We want a driverless floor scrubber for stations and shopping halls. Our customers can't staff night and midday cleaning any more, so the robot has to sweep up loose litter, scrub and dry in one pass with the public walking around it. Plan on 200 a year. It should run 4.5 hours on a charge and dock by itself on the customers' 24 V charging stations. It carries up to 80 kg of water in all, with at least 40 litres of clean water and room for 40 litres of dirty. The scrubbed track should be at least half a metre wide, and it should sweep right up to the walls. Top speed should be at least 1.2 m/s.

It has to fit the buildings: no more than 1.55 m long, 1.1 m wide and 1.35 m high, under 300 kg dry for the goods lifts, able to turn round in a 2.1 m aisle, and able to climb 1 in 12 ramps with its water on board. It must stop by itself for people and before stairs, and anyone nearby must be able to stop it by hand. Door stops and floor sockets will catch whatever trails behind it, and that mustn't wreck the machine.

Attendants need to drive it by hand now and then. If it dies in the middle of a concourse, they must be able to roll it away without power. They fill it from a half-inch hose with the usual click connector and empty it into a floor gully. Brushes and anything else that wears should come out without a workshop.

**Design reasoning**

**What the halls ask of it**

About 250 kg dry plus 80 kg of water weighs 3.24 kN. A 1 in 12 ramp takes 269 N of that. Rolling resistance at 2% adds 65 N, and I allow 100 N for the squeegee: 434 N in all. The worst steady load is a snag at full motor torque. Two wheels at 63 N m peak and 0.12 m radius push with 1,050 N.

**Two storeys instead of a longer body**

Battery, clean tank and switchgear fill the lower floor. Putting the 500 mm long waste tank beside them would make the robot 1.89 m long, against 1.55 m allowed. So it goes in an upper tier that tips back on a rear hinge and opens the battery and clean tank below.

The frame has two rails of 40 x 40 x 3 mm S235 tube. With the whole weight at the middle of the 570 mm wheelbase, each sees 231 N m on 5,100 mm³, or 45 MPa. A doubled load from a bump gives 91 MPa.

**Three wheels that pivot about the rear axle**

Driving the front wheel alone would need 434 / 0.3 = 1.4 kN on that wheel on a wet ramp, about all it ever carries. I drive both rear wheels. The ramp takes 26 N m at each; the 400 W, 28:1 gearmotors give 32 N m continuously. At about 1 kN per wheel, the outer 6205 bearing carries 1 x 81.5 / 40 = 2.0 kN. The 25 mm axle sees 27 MPa.

A free castor would also steer, but it flips at each reversal and disturbs the heading beside a wall or dock. A servo therefore turns the front wheel. It trails its kingpin by 30 mm, so pivoting about the rear axle takes acos(30/600) = 87 degrees; the range is 93. Turning on the spot under an estimated 1.4 kN takes 0.7 x 1.4 kN x √(30² + 70²/8) mm = 38 N m. The servo gives 27 N m rated and 50 peak, so this is for short moves only. A 1 kN side force at the floor bends the kingpin to about 170 MPa.

Without power, a clutch in the servo opens and the wheel castors. A pull handle in the tail releases both drive brakes.

**Scrubbing and picking up litter with one deck**

Two discs would scrub the same width, but they push litter about. Two 100 mm rollers, 560 mm long and turning against each other, throw it into a drained tray. The deck's estimated 32 kg, side brushes included, presses them down. At a friction of 0.5 each needs 157 N x 0.5 x 0.05 m = 3.9 N m, and its belt drive gives 4.5.

Parallel links keep the deck level. Its actuator needs at most about 340 N of its 1,000 N. The actuator's pin runs in a slot, so the deck rides the floor. Side brushes with 4 N m drives reach 478 mm from the middle, on sprung arms that yield 20 degrees.

The deck is 304 stainless because it lives in detergent.

**Drying through turns, ramps and snags**

The squeegee is 860 mm wide, 150 mm more than the rollers on each side. A rigid bar 340 mm behind the axle would run 19 degrees askew on a 1 m turn, so this one swings 30 degrees each way. Below a radius of about 0.65 m it reaches its stops.

At the foot of a ramp its wheels must rise 398 / 12 = 33 mm; the slot lets them rise 40. Lifting its estimated 9 kg takes at most about 225 N of the actuator's 500.

A snag at body height bends the 22 mm swing post to 1,050 N x 227 mm / 1,037 mm³ = 230 MPa, so the post is hardenable 420 stainless. Two star knobs clamp the squeegee in open slots, so that it can slide out before more bends.

**Water under vacuum, and the hood above it**

The clean tank holds about 40 L at its float valve: 350 x 650 x 181 mm, less flutes, rounded corners and standpipe. The waste tank holds about the same at its level switch. Both could take 45 L, but then refilling before draining would put 90 kg of water on board, against 80 kg allowed. At 0.15 bar of vacuum its top carries 0.015 x 500 x 540 = 4 kN, so it has 8 mm walls and three moulded columns.

Two 400 N gas springs help to lift the hood, and a tube on the left one locks it open. A full tank adds 392 N x 804 / 1,233 = 256 N at the nose, so it should be drained first.

**Stopping in time**

With 0.2 s of reaction and 1.5 m/s² on a wet floor, 1.35 m/s takes 0.88 m to stop. The scanner's field is 1.2 m at speed. The front drop sensors look 1,020 mm or more ahead of the front axle. Down a 1 in 12 ramp gravity leaves 0.68 m/s² of braking, and 1.35 m/s takes 1.6 m, past both. The controller must hold the robot to 1.0 m/s there, which takes 0.94 m. Near walls and docks the robot creeps at 0.1 m/s, guarded by its bumper's switch edge. Two stop buttons cut both main contactors.

**Making 200 a year**

- Frame tubes are sawn; floor, deck and brackets are laser cut, folded and welded. Flat plates need no tools of their own, and changes stay easy.
- Large curved ABS covers are vacuum formed. The hood narrows all the way up, so that it leaves its tool; ribs that would undercut are bonded on.
- Tanks are rotomoulded in HDPE, with generous corners, and fittings are spun in afterwards.
- Hub caps, belt guards and the turret are injection moulded, with drafted walls.
- Rims are sand cast in A356 and turned. Axles, kingpin and bearing housings are turned, with ground or bored seats.

Motors, drives, actuators, brushes, bearings, battery, scanner, lidar and pump are bought.

**Wiring, hoses, assembly and service**

The battery feeds a 125 A fuse, an isolator and two contactors; each motor drive then has its own fused pair. Cables cross to the hood in a slack bow beside the hinge, and hang in loops to the deck. The nose unplugs at two connectors. The drain hose stretches from the tail to a gully.

The frame is welded first. Axles and steering go in as units, then the deck, squeegee, battery, clean tank and electrics. The hood is built aside and pinned on, and panels and wheels follow. In service, thumb screws free the roller doors, and the star knobs free the squeegee.

**Check against the brief**

The model that follows still lacks four changes called for below: the larger pack with its raised hood, a second lug for each gas spring's screw, a lower outlet for the clean tank's pump, and a hand release for the deck's lift. All four must be made before its release.

- Length 1.39 m, width 0.96 m over the brushes, height 1.20 m, or 1.34 m over the larger pack called for below, against 1.55, 1.1 and 1.35 m: met, also in the tightest turns, where the squeegee's mop makes the robot 1.04 m wide and 1.54 m long. With square rear corners the mop would miss the length limit by about 15 mm. They are cut off at 45 degrees, 50 mm each way, which saves 50 x sin 30° = 25 mm and still leaves a wipe behind the blades' tips.
- Dry mass about 250 kg: met by estimate with the present pack, to be weighed. The 300 kg limit leaves 50 kg. A pack larger by 3.3 kWh takes 27 kg of that, and the raised hood some more.
- Turning: the bumper's corner sweeps a 0.91 m radius, a 1.82 m circle in a 2.1 m aisle: met.
- Scrubbed track 560 mm, against 500: met. Sweeping to walls: to be tested. The bristles reach 12 mm beyond the squeegee's end rollers, but the brushes lean forward, so the widest tips stand 9 mm off the floor until the brush is pressed down. It must be set that much lower in its slide's slots.
- Litter pickup and drying: to be tested. Turns tighter than about 0.65 m can leave water. So that nobody slips, the controller bars them until the water is off and the floor dried; some aisle ends stay unscrubbed.
- Speed: 107 rpm on 240 mm wheels is 1.35 m/s. The overspeed trip is also at 1.35, so the controller holds the drives to 1.25 m/s, against 1.2 asked: met.
- Ramp: met on torque, also with the larger pack, whose 27 kg add 27 N and make it 28 N m at each wheel; wet grip is to be tested.
- Tanks, about 40 L each: met as drawn. Water load of 80 kg: met as drawn, at 40 + 40 = 80 kg, even when the robot is refilled before draining. That leaves nothing over the 40 L asked of each tank, so both fills must be measured. Scrubbing with all 40 L of clean water: missed. The pump's outlet sits 45 mm up the tank, so the lowest 350 x 650 x 37 mm, about 8 L, stays in, and at most 32 L reaches the floor. The pump must draw from the tank's bottom, and the low level switch must sit lower to match.
- 4.5 hours: missed at full scrubbing load; to be tested at lighter loads. The 5.12 kWh pack allows 1.14 kW on average. The vacuum at 450 W and both rollers at full duty (2 x 353 W) already use 1.16 kW. The pack must grow to 4.5 hours of the whole robot's draw, which has to be added up; each further kWh weighs about 8 kg. The lower floor is full, so the pack must grow upward and raise the hood. The height limit allows 140 mm, which gives 5.12 x 140 / 220 = 3.3 kWh more, or 1.86 kW on average; a higher draw must be cut by slower rollers. Scrubbing at that speed, and standing firm on ramps with the taller hood, are to be tested.
- Docking on 24 V stations: a 25.6 V pack and two nose contacts; to be tested.
- Stopping for people and stairs: missed down ramps until the controller slows the robot there; to be tested on wet floors. Stopping by hand: met, with a stop button 233 mm in from each flank.
- Snags: to be tested. The 1,050 N leaves out the moving robot's 258 J, so the squeegee must slip out below that force; the knobs' tightening torque for this has to be worked out.
- Hand driving: met, with hand wheel and hold-to-run lever. Rolling it away: missed if it dies with the deck down, otherwise to be tested. With its tools up it takes about 65 N on the level, plus the gearmotors' drag. If it dies while scrubbing, deck and squeegee stay down and add up to 157 + 100 N. The squeegee comes off by its knobs, but the deck's lift must get a hand release.
- Hose filling and gully draining: met, with a half-inch click coupling in the tail and a hose that falls from the waste tank's sump. Wearing parts: met with hand tools. Rollers and squeegee come off by hand; side brushes, blades and rear wheels need a hex key, the rear wheels a suction cup and the front wheel a spanner as well, all wheels a jack, and a worn tyre takes its rim with it.
- 200 a year: the processes suit it; not costed.

The weakest spot is the gas springs' screws. The spring acts 10 mm off the lug, so 400 N puts about 380 MPa on the M6 root if the shoulder's seat takes none of it. Locked open with a full tank, the left spring carries about 1.0 kN, which could break the screw. Draining before opening is therefore a rule, and this joint is tested first. Each screw must also be held at its outer end, which is missed. The second lug's place beside the spring, its footing on the hood's 2 mm floor and its fit on the screw have to be worked out.

design.py (build123d, millimetres) builds the pieces and their assembly, and ends with product, the parts list, where each made piece names the folder of its shop programs. Part 1 of 7:

FILE: design.py
"""Driverless floor scrubber-sweeper. Origin: on the floor under the rear axle; +x to the rear, -y its left side."""

import math
from bisect import bisect
from functools import cache
from itertools import accumulate

from build123d import *


# ---------------------------------------------------------------- sizes: lower covers
HALF = 380  # half the body's width
PANEL = 4  # ABS covers
INSIDE = HALF - PANEL
SEAM_Z = 588  # between the two tiers
GAP = 6  # between covers
PANEL_TOP = SEAM_Z - 4
NOSE_X, TAIL_X = -875, 350
CROWN_ANGLE, CROWN_R, NOSE_R, TAIL_R = 13, 1000, 165, 170  # the plan
NOSE_Z, TAIL_Z = 192, 150  # lower edges
NOSE_SEAM, NOSE_SEAM_TOP = -662, -652
DOOR_X, DOOR_Z, DOOR_R = -279, 357, 55  # the door's rear and lower seams, and its corner
FINGER_X, FINGER_R = -597, 26  # notch under the door
FLAP_X, FLAP_Z, FLAP_FOOT = -78, 273, 112
SCAN_Z, SCAN_SLOT, SCAN_END = 174, 32, -630  # slot for the front scanner
BRUSH_RELIEF = [(-607, FLAP_FOOT - 5), (-605, 137, 12), (-515, 137, 110), (-450, FLAP_FOOT - 5)]
ARCH_R, ARCH_ANGLE = 140, 36  # the arch leaves its circle at this angle over the axle
RECESS_Y, RECESS_Z = 205, 510  # opening in the tail
HOSE_D, HOSE_Y, HOSE_SLOT, HOSE_NOTCH_Z = 44, -298, 58, 547
LAMP_Z, LAMP_H, LAMP_END, LAMP_Y = 537, 28, -748, 130
NOSE_SCREWS = [(-678, 392), (-678, 250)]
NOSE_SONAR = (-688, 472)
FRONT_SONAR_Y, FRONT_SONAR_Z = 70, 470
CONTACT_Z, CONTACT_STUDS = (255, 292), [(0, -18), (0, 18)]  # charging contacts on the nose
BLOCK_HALF, BLOCK_Z, BLOCK_T, BLOCK_SCREWS = 56, (238, 309), 10, [(-47, 273), (47, 273)]  # their insulator, in a window of the nose
# drop sensors: x, distance from the middle, splay; the beams meet the floor 1020 or more ahead of the front axle, the outer ones 80 outside the tyres
CLIFFS, CLIFF_DROP, CLIFF_DIP, CLIFF_SCREWS = [(-800, 105, 0), (-800, 175, 20)], 13, 20, [(-12, 0), (12, 0)]
PANEL_STUDS = [(-630, 338), (-122, 338), (-122, 560), (-230, 562), (140, 235)]  # bonded behind the side panels, where a driver passes between tank and battery
TAIL_SCREW_Z, TAIL_SCREW_Y, HINGE_COVER_SCREWS, HINGE_COVER_T, TAIL_BAR_T = RECESS_Z + 12, 30, (164, 196), 10, 6
SKIRT_X, SKIRT_TOP, SKIRT_T = (-325, -132), 140, 4
SKIRT_STUDS = [(-300, 128), (-235, 128), (-170, 128)]

# ---------------------------------------------------------------- sizes: hood
HOOD_WALL, SKIN_WALL, SKIN_GAP = 4, 3, 0.2
HOOD_Z = SEAM_Z + 2
# height, front, rear, half width, fullness of the front and of the rear end, share of the length that an end takes
HOOD_ROWS = [
    (500, -882, 361, 381, 3.0, 3.3, 0.2),
    (590, -869, 357, 378, 3.0, 3.3, 0.2),
    (690, -850, 351, 373, 2.9, 3.2, 0.2),
    (780, -824, 334, 364, 2.8, 3.1, 0.205),
    (840, -797, 316, 352, 2.75, 3.0, 0.21),
    (885, -769, 296, 337, 2.7, 3.0, 0.215),
    (945, -710, 256, 303, 2.6, 3.0, 0.225),
    (996, -636, 195, 242, 2.5, 2.9, 0.245),
    (1022, -560, 132, 184, 2.4, 2.6, 0.29),
    (1038, -455, 60, 116, 2.2, 2.3, 0.38),
    (1045, -290, -10, 52, 2.0, 2.0, 0.47),
    (1047, -120, -60, 8, 2.0, 2.0, 0.48),
]
LID_X, LID_Z = -205, 997  # the lid's rear and lower edges
CONSOLE_X, CONSOLE_Y, CONSOLE_Z, CONSOLE_RISE = -199, 228, 878, 8
PLATEAU_Z = 1060  # where the turret stands
MAST_X, LIDAR_D, LIDAR_Z, LIDAR_H = -86, 102, 1122, 78
TURRET_TOP, TURRET_TAIL = 1135, -28
TURRET_ROOF, TURRET_ROOT_R = 2.1, 1.1  # the wall thins to the roof's, so that the round between them makes no sink
TURRET_HUMP = [(30, 0), (52, 6), (68, 5), (100, -12)]  # behind the lidar: distance from its axis, rise
LID_MAGNETS = [(-612, 0), (-219, -120), (-219, 120)]
LID_WINDOW, CONSOLE_WINDOW = (-590, -232, 185), (-168, 215, 185)  # from, to, half width
BAND_TILT = 30  # the band is drawn along this slant
BAND_FRONT = [(-367, 587), (-328, 664), (-278, 755), (-207, 858), (-128, 939), (-52, 988)]  # x, z
BAND_TOP = [(-20, 240), (80, 238), (150, 238), (198, 244)]  # x, distance from the middle
BAND_REAR = [(204, 911), (102, 836), (-6, 755), (-95, 674), (-171, 587)]
BAND_FEET = [(-343, 606), (-180, 606)]
BAND_SCREWS = [(-196, 841), (-43, 980), (72, 968), (186, 927), (-15, 771)]
BAND_SONAR = (-248, 613)
BLISTER, BLISTER_Y, BLISTER_R = (-30, 868), 366, (62, 72)
CAMERA_AT, CAMERA_LEAN, CAMERA_SLOT = (-32, 880), 22, (62, 12)
CONSOLE_SCREWS = [(-183, 208), (-20, 208), (160, 212)]  # x, distance from the middle
HANDLE_FEET, HANDLE_D, HANDLE_R, HANDLE_RISE = [(77, 256), (186, 258)], 14, 21, 42
STOP_AT, START_AT, KEY_AT, HAND_WHEEL_AT = (-43, 147), (6, -155), (86, -160), (143, 120)
DRIVE_LEVER_AT, DISPLAY_AT, DISPLAY = (40, 160), (115, -30), (76, 106, 6)  # the display lies in a flat that is sunk by its thickness
TAIL_LAMP_Z, TAIL_LAMP_Y = 945, 205
FRONT_CAMERA_Z = 812
HOSE_PATH = [(-182, 70, 843), (60, 70, 843), (215, 66, 841), (290, 5, 840), (298, -110, 840), (285, -205, 840), (268, -262, 821), (273, -282, 768), (291, -292, 705), (308, -297, 645), (293, -295, 582)]
HOSE_BED = [  # its slot, as straight cuts of a 50 mm cutter: up the corner, four plunges round the bend, along the tail
    ((308, -304, 585), (278, -290, 800)), ((315, -294, 585), (281, -272, 820)),
    ((298, -304, 819), (260, -273, 802)), ((300, -290, 835), (261, -263, 816)), ((304, -272, 848), (264, -249, 829)), ((311, -250, 855), (269, -231, 836)),
    ((280, -235, 840), (302, -110, 841)), ((299, -135, 840), (305, 75, 839)),
]  # fmt: skip
# the channel behind that slot is drawn at BED_DRAW to the x axis; seen so: its upright's place, its run's height, the bend and the run's end
BED_DRAW, BED_LINE, BED_DEPTH, BED_FLOOR, BED_SLOPE = -21, (-168, 840, 50, 126), 44, 14, 36
BED_OUTLINE = [(-234, HOOD_Z + 1), (-98, HOOD_Z + 1), (-98, 760, 20), (214, 760, 60), (214, 918, 60), (-234, 918, 110)]
BED_ENTRY, BED_CLIP, BED_CLIP_FOOT = (265, 36, 840), (283, -289, 728), 8  # where the hose goes through a grommet, and where it is clipped
HINGE_X, HINGE_Y, LUG_T = 364, 190, 8
RIB_Z, RIB_H, RIB_T = (619, 705), (12, 2), 10  # over each hinge: foot and tip
HOOD_OPEN, HEEL_ANGLE, HEEL_R = 42, 255, 30  # a heel on each lug ends the hood's swing

# ---------------------------------------------------------------- sizes: frame
RAIL, RAIL_WALL, RAIL_Y, RAIL_Z, RAIL_X = 40, 3, 230, 280, (-780, 267)
CROSS_X = (-675, -490, -70, 45)
FLOOR_Z, SHEET = RAIL_Z + RAIL, 3
FLOOR_TOP = FLOOR_Z + SHEET
WALL_Y, WALL_TOP = INSIDE - 2 - SHEET, 580  # inner face and top of the side walls
THICK = 8  # plates that carry bearings and posts
PLATE_Z = RAIL_Z - THICK
CHEEK = 4  # plates that carry pins
EDGE_BREAK = 0.3  # on sheet that a hand meets and that is too long to tumble
BULKHEAD_X, BULKHEAD_TOP, BULKHEAD_T, BULKHEAD_FLANGE = -668, 575, 4, 40
TUBE, TUBE_WALL = 25, 2  # the small square tube
RECESS_HALF, RECESS_FOOT = 225, 260
HANGER_Y = RAIL_Y + RAIL / 2
TIE_AT, TIE_SLOPE, TIE_W, TIE_T = (50, 53), 38, 35, 5  # flat bar between the hangers
BAR_EDGE_R = 0.5  # the rolled edges of the tie's and the bumper's flat bar
BUMPER_INSET, BUMPER_Z, BUMPER_TOP, BUMPER_END, BUMPER_SCREW = 10, 112, 158, -668, (-682, 130)
EDGE_DEPTH, EDGE_H, EDGE_END = 40, 36, -712
SCANNER_X, SHELF_Z, SCANNER_SCREWS = -812, 246, [(0, -22), (0, 22)]
SCREEN_X, SCREEN_Y = (-772, -672), 356  # the wall behind the scanner: its point and its ends
REAR_CLIFF, REAR_SHELF_Z, REAR_SONAR = (312, 174, 148), 218, (338, 177, 244)  # their beams meet the floor 790 behind the rear axle, 90 outside the tyres
CONTACT_PLATE_X, CONTACT_PLATE_HALF = NOSE_X + BLOCK_T + CHEEK, 70  # its rear face
DOOR_HINGE_Z, FLAP_HINGE_X, LEAF_SCREWS = (450, 540), (-560, -215), [(17, -18), (17, 18)]
DOOR_MAGNET, FLAP_MAGNETS, DOOR_SWING = (-642, 470), [(-630, 243), (-380, 243)], 170
STRUT_LUG_Y, BOSS_T = 344, 12  # outer face of the lugs; plates that take a shoulder screw
TAB_T = 5  # the tabs that the hood is screwed to
HOOD_TUBE_Y, HOOD_TUBE_X = HINGE_Y - 1.5 * LUG_T - 1 - TUBE / 2, (-800, 335)
STRUT_FOOT, STRUT_HEAD, STRUT_Y, STRUT_OPEN = (-85, 340), (90, 576), 354, 485  # at the hood's stop the gas springs are at their full length, and fit unloaded
LOCK_PLAY = 20  # the locking tube drops in so far before that, at 38 degrees: a stop that is welded 1 mm proud takes 10 of it
BRACKETS_X, BRACKET, BRACKET_LEAN, BRACKET_STUD = (-590, 118), 40, 2.5, 20  # bonded inside the shell
BRACKET_Y, TAIL_BRACKET = HOOD_ROWS[1][3] - HOOD_WALL - 0.1, (HOOD_ROWS[1][2] - HOOD_WALL - 0.5, -45)
BRACKET_STUDS = [(x, side * (BRACKET_Y - BRACKET_STUD)) for side in (-1, 1) for x in BRACKETS_X] + [(TAIL_BRACKET[0] - BRACKET_STUD, TAIL_BRACKET[1])]
LATCH_AT, LATCH_THREAD, LATCH_TRAVEL, LATCH_PIN = (-593, 564.5), 33, 12, 12  # its pin lies under the bulkhead's flange

# ---------------------------------------------------------------- sizes: wheels and steering
WHEEL_R, TYRE_Y, TYRE_W, RIM_R = 120, 312, 70, 102
CAP_Y, CAP_WALL, CENTRE_D, PETALS = 390, 2.5, 55, 5
CAP_ROOT_R = CAP_WALL / 2  # inside corners of the hub cap's well
HUB_Y, HUB_L, CAP_PCD, CAP_RING_Y = 330, 40, 44, 385
AXLE_D, AXLE_Y, AXLE_BEARINGS, AXLE_PCD = 25, (205, 369), (258, 298), 100
SEAT = 0.006  # by so much the radius of a K7 seat is under its bearing's
AXLE_KEY, INPUT_D, INPUT_KEY = (8, 7, 32, 349), 20, (6, 6, 36, 228)  # keys: width, height, length, place
FRONT_X, FRONT_R, FRONT_W = -570, 110, 70
TRAIL = 30  # the wheel trails its kingpin, and so castors when the servo's clutch is dead
KING_X = FRONT_X - TRAIL
FORK_T, FORK_W, FORK_Y, FORK_TOP, FORK_PCD = 6, 90, 44.5, 238, 52
KING_BEARINGS, KING_KEY, KING_END_D = (260, 310), (6, 6, 28, 366), 18
STEER_PCD, STEER_TOP, SERVO_PCD, STEER_RANGE = 108, 345, 73, 93

# ---------------------------------------------------------------- sizes: brushes and deck
BRUSH_X, BRUSH_Y, BRUSH_R, BRUSH_HUB_D, BRUSH_HUB_Z, TUFTS = -570, 300, 178, 78, (46, 70), 45
BRUSH_LEAN = 3  # brush, arm and post lean forward as one, so that the front of the ring sweeps; their heights count from the ring's plane
ARM_L, ARM_Z, ARM_TOP, ARM_SWING, BRUSH_PCD, BRUSH_MOTOR_L = 110, 81, 177, 20, 44, 112
POST_COLLAR_D, SQUEEGEE_COLLAR_D, COLLAR_FLATS, COLLAR_GAP = 28, 40, 2, 1.6  # two flats on each post's collar, for 24 and 36 mm spanners
POST_D, POST_COLLAR, STOP_D, STOP_L, STOP_R, ARM_PEG = 16, 9, 12, 24, 40, 24
SPRING_L, SPRING_DROP, SPRING_ANGLE = 85, 19, 35  # a spring lies so far under its arm's top, and runs inward at this angle
ARM_PLATE_Z, FRAME_PEG = ARM_TOP + POST_COLLAR, (-SPRING_L * math.cos(math.radians(SPRING_ANGLE)), ARM_PEG + SPRING_L * math.sin(math.radians(SPRING_ANGLE)))
SLIDE_Y, SLIDE_T, SLIDE_SCREWS, BRUSH_WEAR = 75, 6, [(-17, 105), (17, 105)], 20  # its slots let a worn brush down
DECK_X, DECK_Y, DECK_END_T, DECK_TOP, DECK_LIFT = -292, 283, 6, 115, 65
DECK_FACE = DECK_Y + DECK_END_T
DECK_DROP, DECK_FLOAT, DECK_CLEAR = 10, 18, 12.5  # travel for the bristles' bend and wear; slot for the actuator's pin; height of its hard parts
ROLLER_X, ROLLER_R, ROLLER_L = 52, 50, 560
ROLLER_RECESS, ROLLER_SOCKET = 36, 24  # depths in each end of a brush: round, then hexagonal and blind
MOTOR_Z, MOTOR_PCD, MOTOR_SHAFT, SPINDLE_PCD, SPINDLE_KEY, SPINDLE_BEARINGS = 161.4, 66, 14, 54, (5, 5, 28, 313), (258, 283)
BELT_Y, BELT_W, BELT_PITCH, PULLEY_TEETH, GUARD_DEPTH = 316, 25, 5, (20, 40), 52  # good for 0.5 kW at 1500 rpm, against a duty of 0.35
PULLEY_Y = (SPINDLE_BEARINGS[1] + 11, BELT_Y + BELT_W / 2 + 2.5)  # the ends of their hubs
GUARD_SCREWS, DOOR_SCREWS = [(-102, 128), (-52, 211)], [(20, 124), (90, 124)]
DECK_T, TRAY_T, SPRAY_TUBE, SPRAY_X, SPRAY_HALF, NIPPLE_Y = 2, 1.5, (15, 1.5), -84, 270, 90
LINK_PIN, LIFT_PIN, PIN_PLAY, LINK_T = 12, 8, 0.8, 3
DECK_LINK_W, DECK_FRAME_PINS, DECK_PINS = 119, [(-85, 203), (-85, 258)], [(-275, 168), (-275, 223)]
DECK_EYE, TOWER_EYE, EYE_GAP = (-372, 145), (-430, 440), 47

# ---------------------------------------------------------------- sizes: squeegee, drawn with its wheels 20 over the floor
RAISED, SQUEEGEE_LIFT, SWING, POST_X = 20, 60, 30, 95
BLADE_BEND, SQUEEGEE_DROP, CARRIER_STOP_R = 4, 34, 70  # blades under the wheels; travel over a crest
SQUEEGEE_FLOAT, FLOAT_SLOPE = 42, 48  # slot for the actuator's pin: run right out, it lets the wheels rise 40 at the foot of a ramp, where 1 in 12 asks 33
CARRIER_Z, CARRIER_TOP, SQUEEGEE_POST_D, RIB_Y, CENTRING_X = 93, PLATE_Z - POST_COLLAR, 22, 26, 236
PITCH_TRAVEL, HEAD_Y = 6, 125  # the upper link's bolt slides so far, which tips the blades 4 degrees each way
SQUEEGEE_LINK_W, CARRIER_PINS, HEAD_PINS = 44, [(130, 94), (130, 136)], [(250, 110), (250, 152)]
CARRIER_EYE, HEAD_EYE = (130, 246), (276, 180)
CARRIER_PEG, PEG_SPLAY = 40, 20  # radius and angle of the pegs ahead of the post: the centring springs point at it, so that a swing stretches them little
SQUEEGEE_HALF, BODY_Z, BODY_T, BLADE_T, STRAP_T = 430, 48, 20, 4, 2
FRONT_FACE, REAR_FACE = (312, 4600), (366, 1380)  # the body's edges: x in the middle, radius; both are cupped forward, and nearly meet at the tips
FRONT_SCREWS_Y, REAR_SCREWS_Y = (70, 220, 365), (30, 150, 270, 380)
NOTCH, NOTCHES_Y = (14, 10), range(-375, 376, 75)  # in the front blade, where water and air enter
HOSE_BORE = 36  # of hose and cuff, stretched over the 38 mm spigots
SPIGOT_X, SPIGOT_D, SPIGOT_WALL, KNOB_Y, MOUNT_Z, MOUNT_HALF, MOUNT_END = 337, 38, 2, 100, 86, 150, 428
SUPPORT_AT, SUPPORT_R, END_ROLLER = (398, RAISED + 25), 25, (294, 441)
MOUNT_TOP, HEAD_TOP = MOUNT_Z + CHEEK, MOUNT_Z + 2 * CHEEK
MOP_SCREWS, MOP_T, TAPE_T, MOP_BEND_X, MOP_ANGLE, MOP_LIP = [(-100, 60), (100, 60)], 4, 2, 465, 60, 42
MOP_CORNER = 50  # cut off each rear corner, both ways, so that the robot keeps its length limit at full swing

# ---------------------------------------------------------------- sizes: tanks and electrics
CLEAN_WALL, WASTE_WALL, TANK_R, STRAP_W = 5, 8, 30, 30  # the waste tank bears 0.15 bar of vacuum
CLEAN_X, CLEAN, CLEAN_NECK, CLEAN_STRAPS = 75, (360, 660, 245), (88, -70, 80), (-75, 5)  # middle; size; neck x, y, diameter; straps
WASTE_X, WASTE, WASTE_NECK, WASTE_STRAPS = -440, (500, 540, 285), (45, 70, 200), (-190, 190)
CLEAN_FLUTES, WASTE_FLUTES = ((-170, 0, 170), (-200, 90)), ((-210, -25, 120, 210), ())  # y of those in the ends and in the top
COLUMNS, SUMP, SUMP_AT = [(-115, 70), (-80, -90), (35, -90)], (140, 80, 260), (200, -105, 111)  # of the waste tank
PAD, PAD_SQUEEZED = 6, 4  # foam under each strap
WASTE_Z = HOOD_Z + TUBE
OUTLET, INLET, DRAIN_Z, FLOAT_AT, CLEAN_DRAIN = (275, 45), (70, 228), 23, (125, -125), (85, -140)  # ports: y and height on a tank; x, y
FILL_AT, FILL_TURN, OVERFLOW_AT, FULL, OVERFLOW = (75, 15), -24, (35, 138), 186, 196  # the float valve shuts at 40 L; its outlet is 45 over the standpipe's rim
COUPLING_AT, FILL_HOLE, COUPLING_BARB, VALVE_BARB = (-50, 455), (-38, 555), 26, 15  # in the recess, y and z: the fill coupling, and its hose's way to the tank; heights of their barbs
LOW_LEVEL_AT, HIGH_LEVEL_AT, LOW_LEVEL, HIGH_LEVEL = (-120, 200), (-110, 150), 198, 115  # level switches: places, and their floats' depths; the waste tank's trips at 40 L
PILOT, BOSS_H, ELBOW_DROP = 5, 8, 17  # of the spin-weld fittings; from a boss to the drain elbow's barb
LEVEL_TUBE_Z, TUBE_CLIP_Z = FLOOR_TOP - BOSS_H - ELBOW_DROP, 500
BATTERY_X, BATTERY, BATTERY_STRAPS, BATTERY_STRAP_R = -258, (240, 500, 220), (-130, 130), 4
DRIVES_Y, DRIVES_Z, BOARD_AT, BOARD, BOARD_T = (-185, -65, 55), 480, (178, 470), (100, 110), 1.6
BOARD_HOLES = [(x, y) for x in (-45, 45) for y in (-50, 50)]
SOCKETS = {  # on the controller board
    "supply": (-40, -5), "12 V": (-40, -15), "computer": (-40, -25), "bus": (-40, -35),
    "relay": (42, 8), "pump": (-33, 46), "valve": (-22, 46), "scanner": (-11, 46), "battery": (1, 46), "level": (13, 46),
    "left lamp": (23, 46), "right lamp": (33, 46), "sonar 1": (4, 35), "sonar 2": (16, 35), "sonar 3": (28, 35), "sonar 4": (40, 35),
}  # fmt: skip
COVER, COVER_Z, COVER_T, ENTRY_Y, ENTRY_Z, ENTRY = (530, 200, 76), 449, 3, -60, 385, (350, 30)
COVER_FLANGE = 3.35  # forming thins it least
COVER_SCREWS = [(y, z) for y in (-280, 280) for z in (-80, 80)]
# small units: place, and the distance between their two screws
ON_BULKHEAD = {"relay": ((185, 385), 85), "bus": ((-184, 470), 122)}  # the bus fuses on its back, where the left door opens
ON_FLOOR = {
    "fuse": ((-245, -320), 84), "isolator": ((-410, -325), 84), "contactor": ((-575, -310), 84), "second contactor": ((-575, -222), 84), "resistor": ((-520, -122), 64),
    "control fuse": ((-465, -245), 84), "charge fuse": ((-465, -175), 84), "converter": ((-518, 122), 85), "strainer": ((-350, 315), 84), "pump": ((-520, 315), 150), "valve": ((-550, 196), 64),
}  # fmt: skip
ON_HOOD = {"vacuum": ((20, -60), 166), "computer": ((20, 82), 166), "socket": ((205, 85), 80)}
MOTOR_DUCT = (26, 43)  # the vacuum motor draws its cooling air between these radii, through the hood floor
FAN_AT, FAN, FAN_T, FAN_PITCH, FAN_BORE, FAN_HUB, FAN_FLANGE = (297, 106), 80, 25, 71.5, 76.4, 35, 4  # over the recess
FAN_SCREWS = [(x * FAN_PITCH / 2, y * FAN_PITCH / 2) for x in (-1, 1) for y in (-1, 1)]
# two posts on each of these units
TERMINAL_X, TERMINAL_H, TERMINAL_Z = 24, 14, {"fuse": 26, "contactor": 66, "second contactor": 66, "control fuse": 26, "charge fuse": 26}
BATTERY_POSTS, NOSE_SOCKET_AT, BRAKE_HANDLE_AT, BRAKE_TRAVEL, SOUNDER_AT = [(-60, -215), (60, -215)], (330, 460), (-176, 298), 20, (-70, 298)
DRIVE_SCREWS, BARB_Y, PUMP_PORTS = 112, -12, [(22, 0), (50, 0)]
CABLE_HOLES = [(-425, -68), (-425, 68), (-600, -135), (-600, 135)]  # in the floor, with grommets
HOOD_HOLES, DRAIN_HOLE = [(280, 250), (302, -110)], (300, 24)  # loom, exhaust; drain hose
DRAIN_VALVE, VALVE_D, VALVE_OUT, VALVE_STUDS = (160, 425), 56, 41, 44  # parked in the recess: y and z; its axis from the wall
# P-clips under the floor, by the bundle's diameter: from its axis to the stud, and the places
CABLE_CLIPS = {18: (17, [(-400, 285), (-150, 285), (140, 285)]), 9: (13, [(-260, -150), (-260, 150), (-260, 190)]), 5: (11.5, [(-260, -190)])}
CLIP_WALL, CLIP_LEG, PLUG = 2.3, 1.8, 12

LEFT, RIGHT, UP, DOWN, FRONT, REAR = (0, -1, 0), (0, 1, 0), (0, 0, 1), (0, 0, -1), (-1, 0, 0), (1, 0, 0)
SIDES = (-1, 1)
BASE = (Align.CENTER, Align.CENTER, Align.MIN)
CUT = Mode.SUBTRACT


# ---------------------------------------------------------------- sketch tools
def polar(r, angle, at=(0, 0)):
    return at[0] + r * math.cos(math.radians(angle)), at[1] + r * math.sin(math.radians(angle))


def ring(d, count, start=45, at=(0, 0)):
    """Places on a pitch circle."""
    return [polar(d / 2, start + 360 * k / count, at) for k in range(count)]


def aim(at, way, x=None):
    """A place whose +z points along way."""
    return Location(Plane(origin=at, x_dir=x, z_dir=way))


def polygon(corners):
    """A face through corners (x, y), or (x, y, radius) where they are rounded."""
    face = Face(Wire.make_polygon([c[:2] for c in corners]))
    for c in corners:
        if len(c) > 2:
            face = face.fillet_2d(c[2], [face.vertices().sort_by_distance((*c[:2], 0))[0]])
    return face if face.normal_at().Z > 0 else -face


class Outline(BaseSketchObject):
    """A polygon with rounded corners."""

    def __init__(self, *corners, mode=Mode.ADD):
        super().__init__(polygon(corners), mode=mode)


class Folded(BaseSketchObject):
    """The section of a folded sheet, t thick to the left of a line. A corner's third number is its inside radius (t if none)."""

    def __init__(self, t, *line, mode=Mode.ADD):
        ways = [(Vector(b[:2]) - Vector(a[:2])).normalized() for a, b in zip(line, line[1:])]
        near, far = [], []
        for corner, a, b in zip(line, ways[:1] + ways, ways + ways[-1:]):
            across = Vector(corner[:2]) + Vector(-a.Y - b.Y, a.X + b.X) * (t / (1 + a.dot(b)))
            r, turn = (*corner, t)[2], a.cross(b).Z
            radii = [(), ()] if abs(turn) < 1e-9 else [(r + t,), (r,)][:: 1 if turn > 0 else -1]
            near.append((*corner[:2], *radii[0]))
            far.append((across.X, across.Y, *radii[1]))
        super().__init__(polygon(near + far[::-1]), mode=mode)


def holes(d, *places):
    """Round holes in the open sketch."""
    with Locations(*places):
        Circle(d / 2, mode=CUT)


def window(x0, x1, y0, y1, r, mode=CUT):
    """A rounded rectangle between limits, in the open sketch."""
    with Locations(((x0 + x1) / 2, (y0 + y1) / 2)):
        RectangleRounded(abs(x1 - x0), abs(y1 - y0), r, mode=mode)


def profile(*corners):
    """Half a section (radius, z) to revolve about Z."""
    return Plane.XZ * polygon(corners)


def drilled(places, d, depth):
    """Blind holes in the open part, each along -z of its place."""
    with Locations(*places):
        Cylinder(d / 2, depth, align=(Align.CENTER, Align.CENTER, Align.MAX), mode=CUT)


def break_edges(part, t, size):
    """Chamfers the cut edges round both faces of a sheet t thick, in the open part; a size of 0 leaves the blank as it is cut."""
    skins = [face for face in part.faces() if face.area > 0.6 * t * face.outer_wire().length]
    rims = [edge for face in skins for edge in face.edges()]
    if size:
        chamfer([edge for edge in rims if rims.count(edge) == 1], size)


def outward(x, y, z):
    """A place on each side whose +z points outward and whose +y is up."""
    return [aim((x, side * y, z), (0, side, 0), (-side, 0, 0)) for side in SIDES]


def inward(x, y, z):
    return [at * Rot(0, 180, 0) for at in outward(x, y, z)]


def plates(y, t, x=0, z=0):
    """Places for a pair of plates, t thick and drawn in x and z, whose inner faces lie y from the middle."""
    return [aim((x, at, z), LEFT, REAR) for at in (-y, y + t)]


def each(places, *within):
    """Every place of within, at each of places."""
    return [at * local for at in places for local in within]


def level(points, z):
    return [Pos(*p, z) for p in points]


def xz(point, y=0):
    return [point[0], y, point[1]]


def along(a, b, y=0):
    """A place at a (x, z) whose +x points to b and whose +y is the robot's."""
    return Pos(a[0], y, a[1]) * Rot(0, -math.degrees(math.atan2(b[1] - a[1], b[0] - a[0])), 0)


FLIP = Rot(180, 0, 0)


# ---------------------------------------------------------------- the hood's shape
def hood_row(v):
    """The row at v (0 to 1) on a curve through HOOD_ROWS that never overshoots."""
    rows = HOOD_ROWS
    steps = [math.hypot(b[0] - a[0], (b[1] - a[1] + a[3] - b[3]) / 2) for a, b in zip(rows, rows[1:])]
    rates = [[(q - p) / h for p, q in zip(a, b)] for a, b, h in zip(rows, rows[1:], steps)]
    slopes = [rates[0], *([2 * p * q / (p + q) if p * q > 0 else 0 for p, q in zip(a, b)] for a, b in zip(rates, rates[1:])), [0, *rates[-1][1:]]]
    run = [0, *accumulate(steps)]
    k = min(max(bisect(run, v * run[-1]) - 1, 0), len(steps) - 1)
    t, h = (v * run[-1] - run[k]) / steps[k], steps[k]
    return [(1 + 2 * t) * (1 - t) ** 2 * a + t * (1 - t) ** 2 * h * p + t * t * (3 - 2 * t) * b + t * t * (t - 1) * h * q for a, b, p, q in zip(rows[k], rows[k + 1], slopes[k], slopes[k + 1])]


def hood_section(v):
    """Points round the hood at v, from the nose: a superellipse at each end and straight flanks."""
    z, front, rear, half, n_front, n_rear, share = hood_row(v)
    depth = share * (rear - front)

    def end(n):
        turns = [k * math.pi / 400 for k in range(201)]
        return [(depth * (1 - math.cos(t) / r), half * math.sin(t) / r) for t in turns for r in [(abs(math.cos(t)) ** n + math.sin(t) ** n) ** (1 / n)]]

    fine = [(front + x, y) for x, y in end(n_front)] + [(rear - x, y) for x, y in end(n_rear)[::-1]]
    run = [0, *accumulate(math.dist(a, b) for a, b in zip(fine, fine[1:]))]
    spots = [(bisect(run, s) - 1, s) for s in (run[-1] * k / 32 for k in range(1, 32))]
    side = [[a + (b - a) * (s - run[i]) / (run[i + 1] - run[i]) for a, b in zip(fine[i], fine[i + 1])] for i, s in spots]
    return [Vector(front, 0, z), *(Vector(x, -y, z) for x, y in side), Vector(rear, 0, z), *(Vector(x, y, z) for x, y in side[::-1])]


@cache
def hood_body(lift=0.0):
    """The solid whose face lies lift outside the hood's outer face."""
    wires, count = [], 22
    for k in range(count + 1):
        here, below, above = (hood_section(min(k / count + dv, 1)) for dv in (0, -0.01, 0.01))
        along = [(b - here[i]).normalized() + (here[i] - a).normalized() for i, (a, b) in enumerate(zip(here[-1:] + here, here[1:] + here[:1]))]
        normals = [t.cross(b - a).normalized() for t, a, b in zip(along, below, above)]
        if k in (0, count):
            normals = [Vector(n.X, n.Y, 0).normalized() if k == 0 else Vector(UP) for n in normals]
        points = [p + n * lift for p, n in zip(here, normals)]
        wires.append(Wire([Edge.make_spline(points, periodic=True, parameters=list(range(len(points) + 1)))]))
    return Solid.make_loft(wires)


def hit(shape, start, way):
    """The last place where a line meets a shape; its +z is the face's normal."""
    point, normal = max(shape.find_intersection_points(Axis(start, way)), key=lambda h: h[0].dot(Vector(way)))
    normal = normal if normal.dot(Vector(way)) > 0 else -normal
    return aim(point, normal, Vector(RIGHT).cross(normal) if abs(normal.Y) < 0.5 else Vector(UP).cross(normal) * -math.copysign(1, normal.Y))


def ease(t):
    t = min(max(t, 0), 1)
    return t**3 * (10 - 15 * t + 6 * t * t)


def lofted(rows):
    """A face through rows of points."""
    return Shell.make_loft([Wire([Edge.make_spline(row, parameters=list(range(len(row))))]) for row in rows]).face()


@cache
def band_face():
    """The underside of the left band, with the camera's blister."""
    flank = hood_body(SKIN_GAP).faces().sort_by(SortBy.AREA)[-1]

    def point(u, v):
        p = flank.position_at(u, v)
        out = math.hypot((p.X - BLISTER[0]) / BLISTER_R[0], (p.Z - BLISTER[1]) / BLISTER_R[1])
        return p + Vector(LEFT) * max(BLISTER_Y - SKIN_WALL + p.Y, 0) * ease(1 - (out - 0.55))

    return lofted([[point(0.19 + 0.08 * k / 40 + 0.19 * i / 44, 0.06 + 0.61 * k / 40) for i in range(45)] for k in range(41)])


def flattened(p, flat, share):
    """A point that is moved along z, by a share of the way to a plane."""
    return p + Vector(UP) * ((flat.origin - p).dot(flat.z_dir) / flat.z_dir.Z * share)


@cache
def console_face():
    """The underside of the console: it swells from its rim, and up to a level stand for the turret; a flat is sunk for the display."""
    rays = [(x, 0, z) for x, z in (polar(1, 26 + 86 * k / 18) for k in range(19))]
    roof = lofted([[hit(hood_body(SKIN_GAP), (MAST_X, -250 + 500 * i / 16, 600), ray).position for i in range(17)] for ray in rays])

    def point(u, v):
        p, normal = roof.position_at(u, v), roof.normal_at(u, v)
        p += normal * math.copysign(CONSOLE_RISE, normal.Z) * ease((CONSOLE_Y - 30 - abs(p.Y)) / 60) * ease((p.X - CONSOLE_X - 25) / 70)
        out = math.hypot((p.X - MAST_X - 14) / 76, p.Y / 62)
        return p + Vector(UP) * (PLATEAU_Z - SKIN_WALL - p.Z) * ease(1 - (out - 1) / (0.62 + ease((p.X - CONSOLE_X) / 160)))

    rows = [[point(i / 40, k / 48) for i in range(41)] for k in range(49)]
    flat = Plane(hit(lofted(rows), (*DISPLAY_AT, 600), UP)).offset(-DISPLAY[2])
    beyond = lambda q: math.hypot(max(abs(q.X) - DISPLAY[0] / 2, 0), max(abs(q.Y) - DISPLAY[1] / 2, 0))
    return lofted([[flattened(p, flat, ease(1 - (beyond(flat.to_local_coords(p)) - 8) / 40)) for p in row] for row in rows])


def skin(face, outward):
    """A cover of SKIN_WALL on a face."""
    return Solid.thicken(face, SKIN_WALL * math.copysign(1, face.normal_at().dot(Vector(outward))))


def on_flank(x, z, lift=SKIN_GAP + SKIN_WALL):
    return hit(hood_body(lift), (x, 0, z), LEFT)


def on_roof(x, y, lift=SKIN_GAP + SKIN_WALL):
    return hit(hood_body(lift), (x, y, 600), UP)


BAND_PLANE = Plane((0, -350, 800), (1, 0, 0), (0, *polar(1, 180 - BAND_TILT)))


@cache
def band_outline():
    """The band's edge, seen along its draw."""
    flat = lambda at: tuple(BAND_PLANE.to_local_coords(at.position))[:2]
    front, rear = ([flat(on_flank(x, z, 0)) for x, z in edge] for edge in (BAND_FRONT, BAND_REAR))
    top = [flat(on_roof(x, -y, 0)) for x, y in BAND_TOP]
    with BuildSketch() as sketch:
        with BuildLine():
            Spline(*front)
            Line(front[-1], top[0])
            Spline(*top)
            Line(top[-1], rear[0])
            Spline(*rear)
            Line(rear[-1], front[0])
        make_face()
    return sketch.sketch


def both(places):
    """Places on the left side, then their mirror images."""
    flip = lambda v: (v.X, -v.Y, v.Z)
    return [*places, *(aim(flip(p.origin), flip(p.z_dir), flip(-p.x_dir)) for p in map(Plane, places))]


@cache
def hood_places():
    """Where fittings stand on the bands and the console."""
    on_console = lambda x, y: hit(console_face(), (x, y, 600), UP) * Pos(0, 0, SKIN_WALL)
    return dict(
        feet=both([on_flank(*p) for p in BAND_FEET]),
        band=both([on_flank(*p) for p in BAND_SCREWS]),
        sonar=both([on_flank(*BAND_SONAR)]),
        handle=both([on_roof(x, -y) for x, y in HANDLE_FEET]),
        console=both([on_console(x, -y) for x, y in CONSOLE_SCREWS]),
        stop=both([on_console(STOP_AT[0], -STOP_AT[1])]),
        start=[on_console(*START_AT)],
        key=[on_console(*KEY_AT)],
        wheel=[on_console(*HAND_WHEEL_AT)],
        lever=[on_console(*DRIVE_LEVER_AT)],
        display=[on_console(*DISPLAY_AT)],
        lamp=[hit(console_face(), (0, 0, TAIL_LAMP_Z), REAR)],
        lid=[on_roof(*p, SKIN_GAP) for p in LID_MAGNETS],
        camera=[hit(hood_body(), (-500, 0, FRONT_CAMERA_Z), FRONT)],
    )


def control_places():
    return [at for name in ("stop", "start", "key", "wheel", "lever", "display") for at in hood_places()[name]]


def under(face, at, r):
    """Where a nut of radius r, on the axis of a place, meets the underside of a face."""
    rim = [(at.inverse() * hit(face, (at * Pos(*p, -20)).position, Plane(at).z_dir)).position.Z for p in ring(2 * r, 12)]
    return at * Pos(0, 0, min(rim) - 0.02) * FLIP


def pierce(places, d):
    """Holes through the covers of the hood, in the open part."""
    drilled([at * Pos(0, 0, 6) * Rot(0, 0, 30) for at in places], d, 26)


def hood_windows():
    """The openings under the lid and the console, seen from above."""
    with BuildSketch(mode=Mode.PRIVATE) as sketch:
        for x0, x1, half in (LID_WINDOW, CONSOLE_WINDOW):
            window(x0, x1, -half, half, 70, Mode.ADD)
    return sketch.sketch


def hood_notches():
    """Cuts for the suction hose and the hinge lugs: mouth, diameter and depth."""
    bed = [(aim(a, Vector(a) - Vector(b)), 50, math.dist(a, b)) for a, b in HOSE_BED]
    return bed + [(aim((TAIL_X - 10, side * (HINGE_Y - LUG_T / 2), HOOD_Z - 5), DOWN), 32, 34) for side in SIDES]


@cache
def make_hood():
    places = hood_places()
    with BuildPart() as hood:
        add(hood_body())
        add(hood_body(-HOOD_WALL), mode=CUT)
        split(bisect_by=Plane.XY.offset(HOOD_Z + 0.1))
        extrude(Plane.XY.offset(950) * hood_windows(), amount=120, mode=CUT)
        for at, d, depth in hood_notches():
            revolve(at * profile((0, 0), (d / 2, 0), (d / 2, -depth), (0, -depth - 0.3 * d)), Axis(at), mode=CUT)
        pierce(places["feet"] + places["band"] + places["console"], 5)
        pierce(places["handle"] + places["lamp"], 7)
        pierce(places["camera"], 14)
        pierce(places["sonar"] + places["lid"], 16)
        drilled(camera_places(), 16, 90)
    return hood.part


@cache
def hose_line():
    return Wire([Edge.make_line(*HOSE_PATH[:2]), Edge.make_spline([Vector(p) for p in HOSE_PATH[1:]], tangents=[REAR, DOWN])])


BED_PLANE = Plane((0, 0, 0), (*polar(1, BED_DRAW + 90), 0), (*polar(1, BED_DRAW), 0))


@cache
def bed_places():
    """Two flats on the bed's face: square to the hose for its grommet, and behind it for its clip."""
    line = hose_line()
    entry, clip = (min((k / 500 for k in range(500)), key=lambda t: (line.position_at(t) - Vector(p)).length) for p in (BED_ENTRY, BED_CLIP))
    run = line.tangent_at(clip)
    behind = aim(line.position_at(clip), run.cross(BED_PLANE.z_dir).cross(run), run) * Pos(0, 0, -HOSE_D / 2 - BED_CLIP_FOOT)
    return aim(line.position_at(entry), line.tangent_at(entry)), behind


@cache
def bed_face():
    """The bed's back, on BED_PLANE: a flange that follows the inside of the shell, round a channel for the hose."""
    back, inside, (leg, run, bend, end) = BED_PLANE.location.inverse(), hood_body(-HOOD_WALL - SKIN_GAP - SKIN_WALL), BED_LINE
    shell = lofted([[(back * hit(inside, BED_PLANE.from_local_coords((x, y, 0)), BED_PLANE.z_dir)).position for x in range(-250, 231, 20)] for y in range(560, 941, 20)])
    with BuildLine(mode=Mode.PRIVATE) as middle:
        FilletPolyline((leg, 0), (leg, run), (end, run), radius=bend)
    line, flats = middle.wire(), [(Plane(back * at).offset(-SKIN_WALL), r) for at, r in zip(bed_places(), (HOSE_D / 2 + 10, BED_FLOOR))]

    def point(u, v):
        lip = shell.position_at(u, v)
        p = lip - Vector(UP) * BED_DEPTH * ease(1 - (line.distance_to((lip.X, lip.Y, 0)) - BED_FLOOR) / BED_SLOPE)
        for flat, r in flats:
            p = flattened(p, flat, ease(1 - (math.hypot(p.X - flat.origin.X, p.Y - flat.origin.Y) - r) / BED_SLOPE))
        return min(p, lip, key=lambda q: q.Z)

    return lofted([[point(i / 80, k / 66) for i in range(81)] for k in range(67)])


@cache
def make_hose_bed():
    """Bonded behind the hose's slot, whose lips it ties together."""
    entry, clip = (BED_PLANE.location.inverse() * at for at in bed_places())
    with BuildPart() as bed:
        add(skin(bed_face(), UP))
        extrude(polygon(BED_OUTLINE), amount=500, mode=Mode.INTERSECT)
        drilled([entry * Pos(0, 0, 2)], HOSE_D + 6, 8)
        drilled([clip * Pos(0, 0, 2)], 4.5, 8)
    return bed.part


@cache
def rib_places():
    """Square to the tail at each hinge, with +x outward and +y up."""
    feet = [Plane(hit(hood_body(), (0, side * (HINGE_Y - LUG_T / 2), sum(RIB_Z) / 2), REAR)) for side in SIDES]
    return [aim((p.origin.X, p.origin.Y, 0), p.z_dir.cross(Vector(UP)), (p.z_dir.X, p.z_dir.Y, 0)) for p in feet]


def make_hinge_rib():
    """A tapered rib on the shell; it would undercut the hood's tool, and is bonded on."""
    at, (foot, tip) = Plane(rib_places()[1]), RIB_Z
    on_shell = lambda z: hit(hood_body(SKIN_GAP), at.from_local_coords((-50, z, 0)), at.x_dir).position
    seat = [(at.to_local_coords(on_shell(z)).X, z) for z in (foot + (tip - foot) * k / 4 for k in range(5))]
    with BuildPart() as rib:
        with BuildSketch():
            with BuildLine():
                Spline(*seat)
                Polyline(seat[-1], (seat[-1][0] + RIB_H[1], tip), (seat[0][0] + RIB_H[0], foot), seat[0])
            make_face()
        extrude(amount=RIB_T / 2, both=True)
    return rib.part


def camera_places():
    return both([aim((CAMERA_AT[0], -BLISTER_Y, CAMERA_AT[1]), LEFT, (polar(1, 90 + CAMERA_LEAN)[0], 0, polar(1, 90 + CAMERA_LEAN)[1]))])


@cache
def make_left_band():
    """Drawn on BAND_PLANE, with its draw along +z."""
    places, back = hood_places(), BAND_PLANE.location.inverse()
    near = lambda *names: [back * at for name in names for at in places[name] if at.position.Y < 0]
    with BuildPart() as band:
        add(skin(band_face().transform_shape(BAND_PLANE.forward_transform), UP))
        extrude(band_outline(), amount=200, both=True, mode=Mode.INTERSECT)
        pierce(near("feet", "band"), 5)
        pierce(near("handle"), 7)
        pierce(near("sonar"), 14.5)
        pierce([back * camera_places()[0]], 14)
    return band.part


@cache
def make_right_band():
    with BuildPart() as band:
        add(mirror(make_left_band(), Plane.YZ, mode=Mode.PRIVATE))
    return band.part


@cache
def make_console():
    places = hood_places()
    with BuildPart() as console:
        add(skin(console_face(), UP))
        with Locations((CONSOLE_X, 0, CONSOLE_Z)):
            Box(600, 2 * CONSOLE_Y, 250, align=(Align.MIN, Align.CENTER, Align.MIN), mode=Mode.INTERSECT)
        pierce([Pos(MAST_X, 0, PLATEAU_Z)], LIDAR_D + 2)
        pierce(places["console"], 5)
        pierce(places["lamp"], 7)
        pierce(control_places(), 22.5)
    return console.part


@cache
def make_lid():
    with BuildPart() as lid:
        add(hood_body(SKIN_GAP + SKIN_WALL))
        add(hood_body(SKIN_GAP), mode=CUT)
        with Locations((LID_X, 0, LID_Z)):
            Box(600, 600, 100, align=(Align.MAX, Align.CENTER, Align.MIN), mode=Mode.INTERSECT)
    return lid.part


def egg(z, grow):
    """The turret's section at a height, grown from that at its top."""
    with BuildSketch(Plane.XY.offset(z), mode=Mode.PRIVATE) as sketch:
        big, small, reach = LIDAR_D / 2 + 4 + grow, 26 + grow, TURRET_TAIL - MAST_X
        lean = math.degrees(math.acos((big - small) / reach))
        a, b = polar(big, lean), polar(small, lean, (reach, 0))
        with BuildLine():
            ThreePointArc(a, (-big, 0), (a[0], -a[1]))
            Line((a[0], -a[1]), (b[0], -b[1]))
            ThreePointArc((b[0], -b[1]), (reach + small, 0), b)
            Line(b, a)
        make_face()
    return sketch.sketch


def turret_roof(drop):
    """The room under the turret's top, lowered by drop."""
    high, (*hump, (_, end)) = TURRET_TOP - PLATEAU_Z - drop, TURRET_HUMP
    with BuildPart() as room:
        with BuildSketch(Plane.XZ):
            Outline((-100, 0), (100, 0), (100, high + end), *((x, high + rise, 20) for x, rise in hump[::-1]), (-100, high))
        extrude(amount=100, both=True)
    return room.part


@cache
def make_turret():
    high = TURRET_TOP - PLATEAU_Z + 8
    with BuildPart() as hollow:
        loft([egg(0, 1.5), egg(9, -0.3), egg(high, -0.3 - TURRET_ROOF)], ruled=True)
        add(turret_roof(TURRET_ROOF), mode=Mode.INTERSECT)
        roof = [face for face in hollow.faces() if face.normal_at().Z > 0.5]
        fillet([edge for face in roof for edge in face.edges() if sum(edge in other.edges() for other in roof) == 1], TURRET_ROOT_R)
    with BuildPart() as turret:
        loft([egg(0, 6), egg(1.5, 6), egg(3.5, 3.5), egg(9, 2.3), egg(high, -0.3)], ruled=True)
        add(turret_roof(0), mode=Mode.INTERSECT)
        add(hollow.part, mode=CUT)
        Hole(LIDAR_D / 2 + 0.6)
    return turret.part


@cache
def handle_path():
    feet = hood_places()["handle"][:2]
    tops = [(at * Pos(0, 0, HANDLE_RISE)).position for at in feet]
    return [feet[0].position, *tops, feet[1].position]


@cache
def make_left_handle():
    with BuildPart() as handle:
        with BuildLine() as path:
            FilletPolyline(*handle_path(), radius=HANDLE_R)
        with BuildSketch(Plane(hood_places()["handle"][0])):
            Circle(HANDLE_D / 2)
        sweep(path=path.wire())
        drilled([at * Rot(180, 0, 0) for at in hood_places()["handle"][:2]], 6, 16)
    return handle.part


@cache
def make_right_handle():
    with BuildPart() as handle:
        add(mirror(make_left_handle(), Plane.XZ, mode=Mode.PRIVATE))
    return handle.part


@cache
def make_hand_wheel():
    with BuildPart() as wheel:
        revolve(profile((5, 0), (48, 0), (54, 4), (54, 11), (50, 15), (5, 15)), Axis.Z)
        drilled([Pos(0, 38, 15)], 6, 15)
        drilled([aim((0, -54, 7.5), LEFT)], 5, 54)  # set screw
    return wheel.part


# ---------------------------------------------------------------- lower covers
def nose_line(inset, end):
    """The plan round the nose, from the right side to the left: corners with their outside radii."""
    lean = math.radians(CROWN_ANGLE)
    apex = NOSE_X + inset - (CROWN_R - inset) * (1 / math.cos(lean) - 1)
    half = HALF - inset
    corner = apex + half * math.tan(lean)
    return [(end, half), (corner, half, NOSE_R - inset), (apex, 0, CROWN_R - inset), (corner, -half, NOSE_R - inset), (end, -half)]


def round_nose(inset, t, end):
    """A wall t thick that follows the nose, in the open sketch."""
    return Folded(t, *[(*c[:2], *(r - t for r in c[2:])) for c in nose_line(inset, end)])


CLIFF_BEAM = aim((0, 0, -CLIFF_DROP), xz(polar(1, 180 + CLIFF_DIP)))


def cliff_places(z, *sensors):
    return [Pos(x, side * y, z) * Rot(0, 0, -side * splay) for side in SIDES for x, y, splay in sensors]


@cache
def nose_places():
    with BuildPart() as body:
        with BuildSketch():
            Outline(*nose_line(0, NOSE_SEAM_TOP))
        extrude(amount=SEAM_Z)
    front = lambda y, z: hit(body.part, (-700, y, z), FRONT)
    side = lambda x, z: hit(body.part, (x, 0, z), LEFT)
    return dict(
        sonar=[at * Rot(0, 0, 90) for at in both([side(*NOSE_SONAR)])] + both([front(-FRONT_SONAR_Y, FRONT_SONAR_Z)]),
        lamp=both([front(-LAMP_Y - 30, LAMP_Z)]),
        cliff=[hit(body.part, beam.origin, beam.z_dir) for beam in map(Plane, each(cliff_places(FLOOR_Z, *CLIFFS), CLIFF_BEAM))],
    )


@cache
def make_nose():
    places = nose_places()
    with BuildPart() as nose:
        with BuildSketch(Plane.XY.offset(NOSE_Z)):
            round_nose(0, PANEL, NOSE_SEAM_TOP)
        extrude(amount=PANEL_TOP - NOSE_Z)
        with BuildSketch(Plane.XZ):
            Outline((NOSE_SEAM - GAP / 2, 0), (0, 0), (0, SEAM_Z), (NOSE_SEAM_TOP - GAP / 2, SEAM_Z), (NOSE_SEAM - GAP / 2, DOOR_Z))
        extrude(amount=2 * HALF, both=True, mode=CUT)
        pierce(places["sonar"], 14.5)
        pierce(places["lamp"], 8.5)
        pierce(places["cliff"], 26)
        with BuildSketch(Plane.YZ.offset(NOSE_X)):
            window(-BLOCK_HALF - 1, BLOCK_HALF + 1, BLOCK_Z[0] - 1, BLOCK_Z[1] + 1, 7, Mode.ADD)
        extrude(amount=20, both=True, mode=CUT)
        pierce([at for x, z in NOSE_SCREWS for at in outward(x, HALF, z)], 6)
    return nose.part

@cache
def make_left_panel():
    front, arch = NOSE_SEAM + GAP / 2, polar(ARCH_R, ARCH_ANGLE, (0, WHEEL_R))
    arch_end = arch[0] + (arch[1] - TAIL_Z) * math.tan(math.radians(ARCH_ANGLE))
    corner = (TAIL_X - TAIL_R, TAIL_R - HALF)
    with BuildPart() as panel:
        with BuildSketch(Plane.XY.offset(TAIL_Z)):
            Folded(PANEL, (front, -HALF), (TAIL_X, -HALF, TAIL_R - PANEL), (TAIL_X, -1))
        extrude(amount=PANEL_TOP - TAIL_Z)
        with BuildSketch(Plane.XZ):
            with BuildLine():  # the deck flap's opening and the wheel arch
                top = (FLAP_X + GAP / 2, WHEEL_R + math.sqrt(ARCH_R**2 - (FLAP_X + GAP / 2) ** 2))
                Polyline(top, (top[0], FLAP_Z + GAP / 2), (front - 9, FLAP_Z + GAP / 2), (front - 9, 0), (arch_end + 14, 0), (arch_end + 14, TAIL_Z))
                ease_in = polar(14, 90 + ARCH_ANGLE, (arch_end, TAIL_Z))
                TangentArc((arch_end + 14, TAIL_Z), ease_in, tangent=(-1, 0))
                Line(ease_in, arch)
                ThreePointArc(arch, (0, WHEEL_R + ARCH_R), top)
            make_face()
            Outline((front - 9, DOOR_Z - GAP / 2), (DOOR_X + GAP / 2, DOOR_Z - GAP / 2, DOOR_R + GAP / 2), (DOOR_X + GAP / 2, SEAM_Z), (front - 9, SEAM_Z))
            with Locations((FINGER_X, DOOR_Z + FINGER_R / 2 - GAP / 2)):
                Circle(FINGER_R)
        extrude(amount=2 * HALF, mode=CUT)
        with BuildSketch(Plane.YZ.offset(TAIL_X)):
            window(-RECESS_Y, RECESS_Y, 0, RECESS_Z, 8, Mode.ADD)
            window(-HINGE_Y - 6, -HINGE_Y + 34, RECESS_Z + 22, SEAM_Z + 9, 3, Mode.ADD)
            with Locations(*((-y, TAIL_SCREW_Z) for y in (TAIL_SCREW_Y, *HINGE_COVER_SCREWS))):
                Circle(2.75)
        extrude(amount=20, both=True, mode=CUT)
        turn = math.degrees(math.asin((HOSE_Y - 8 - corner[1]) / TAIL_R))
        sections = []
        for r in (TAIL_R - 20, TAIL_R + 10):  # the hose's notch, cut square to the corner
            wide = HOSE_SLOT / 2 * r / TAIL_R
            with BuildSketch(Plane((*polar(r, turn, corner), 0), (*polar(1, turn + 90), 0), (*polar(1, turn), 0)), mode=Mode.PRIVATE) as notch:
                Outline((-wide, SEAM_Z), *((-wide * math.cos(a), HOSE_NOTCH_Z + 28 * (1 - math.sin(a))) for a in (k * math.pi / 10 for k in range(11))), (wide, SEAM_Z))
            sections.append(notch.sketch)
        loft(sections, ruled=True, mode=CUT)
    return panel.part


@cache
def make_right_panel():
    with BuildPart() as panel:
        add(mirror(make_left_panel(), Plane.XZ, mode=Mode.PRIVATE))
    return panel.part


def make_hinge_cover():
    """Under the right hinge, round its lugs; turned over for the left one."""
    with BuildPart() as cover:
        with BuildSketch():
            window(HINGE_COVER_SCREWS[0] - 12, HINGE_COVER_SCREWS[1] + 12, RECESS_Z + 2, SEAM_Z - 14, 4, Mode.ADD)
            window(HINGE_Y - 15, HINGE_Y + 5.5, RECESS_Z + 24, SEAM_Z, 1.5)
            holes(5.5, *((y, TAIL_SCREW_Z) for y in HINGE_COVER_SCREWS))
        extrude(amount=HINGE_COVER_T)
    return cover.part


@cache
def make_door():
    with BuildPart() as door:
        with BuildSketch():
            rear, foot = DOOR_X - GAP / 2, DOOR_Z + GAP / 2
            Outline((NOSE_SEAM + GAP / 2, foot, 3), (rear, foot, DOOR_R - GAP / 2), (rear, PANEL_TOP, 3), (NOSE_SEAM_TOP + GAP / 2, PANEL_TOP, 3))
        extrude(amount=PANEL)
    return door.part


@cache
def make_flap():
    with BuildPart() as flap:
        with BuildSketch():
            window(NOSE_SEAM + GAP / 2, FLAP_X - GAP / 2, FLAP_FOOT, FLAP_Z - GAP / 2, 3, Mode.ADD)
            holes(2 * ARCH_R, (0, WHEEL_R))
            with Locations((SCAN_END - 50, SCAN_Z)):
                SlotOverall(100, SCAN_SLOT, mode=CUT)
            Outline(*BRUSH_RELIEF, mode=CUT)
        extrude(amount=PANEL)
    return flap.part


@cache
def make_skirt():
    with BuildPart() as skirt:
        with BuildSketch():
            window(*SKIRT_X, 3, SKIRT_TOP, 10, Mode.ADD)
            holes(5.5, *SKIRT_STUDS)
        extrude(amount=SKIRT_T)
    return skirt.part


@cache
def make_skirt_strap():
    with BuildPart() as strap:
        with BuildSketch():
            (rear, z), front = SKIRT_STUDS[-1], SKIRT_X[0]  # a leg guards the skirt's front edge
            Outline((front - 12, 80, 3), (front, 80, 3), (front, z - 11, 3), (rear + 20, z - 11, 4), (rear + 20, z + 11, 4), (front - 12, z + 11, 4))
            holes(5.5, *SKIRT_STUDS)
        extrude(amount=STRAP_T)
    return strap.part


# ---------------------------------------------------------------- frame
def square_tube(size, wall, length):
    with BuildPart() as tube:
        with BuildSketch():
            RectangleRounded(size, size, 1.5 * wall)
            RectangleRounded(size - 2 * wall, size - 2 * wall, 0.5 * wall, mode=CUT)
        extrude(amount=length)
    return tube.part


def make_rail():
    return square_tube(RAIL, RAIL_WALL, RAIL_X[1] - RAIL_X[0])


def make_cross_tube():
    return square_tube(RAIL, RAIL_WALL, 2 * RAIL_Y - RAIL)


def two_screws(unit):
    (x, y), apart = unit
    return [(x - apart / 2, y), (x + apart / 2, y)]


def strap_screws(x, straps, size):
    return [(x + at, side * (size / 2 + 19)) for at in straps for side in SIDES]


BATTERY_SCREWS = [(BATTERY_X + side * (BATTERY[0] / 2 + 17), y) for y in BATTERY_STRAPS for side in SIDES]


UNIT_STUDS = [p for unit in ON_FLOOR.values() for p in two_screws(unit)]
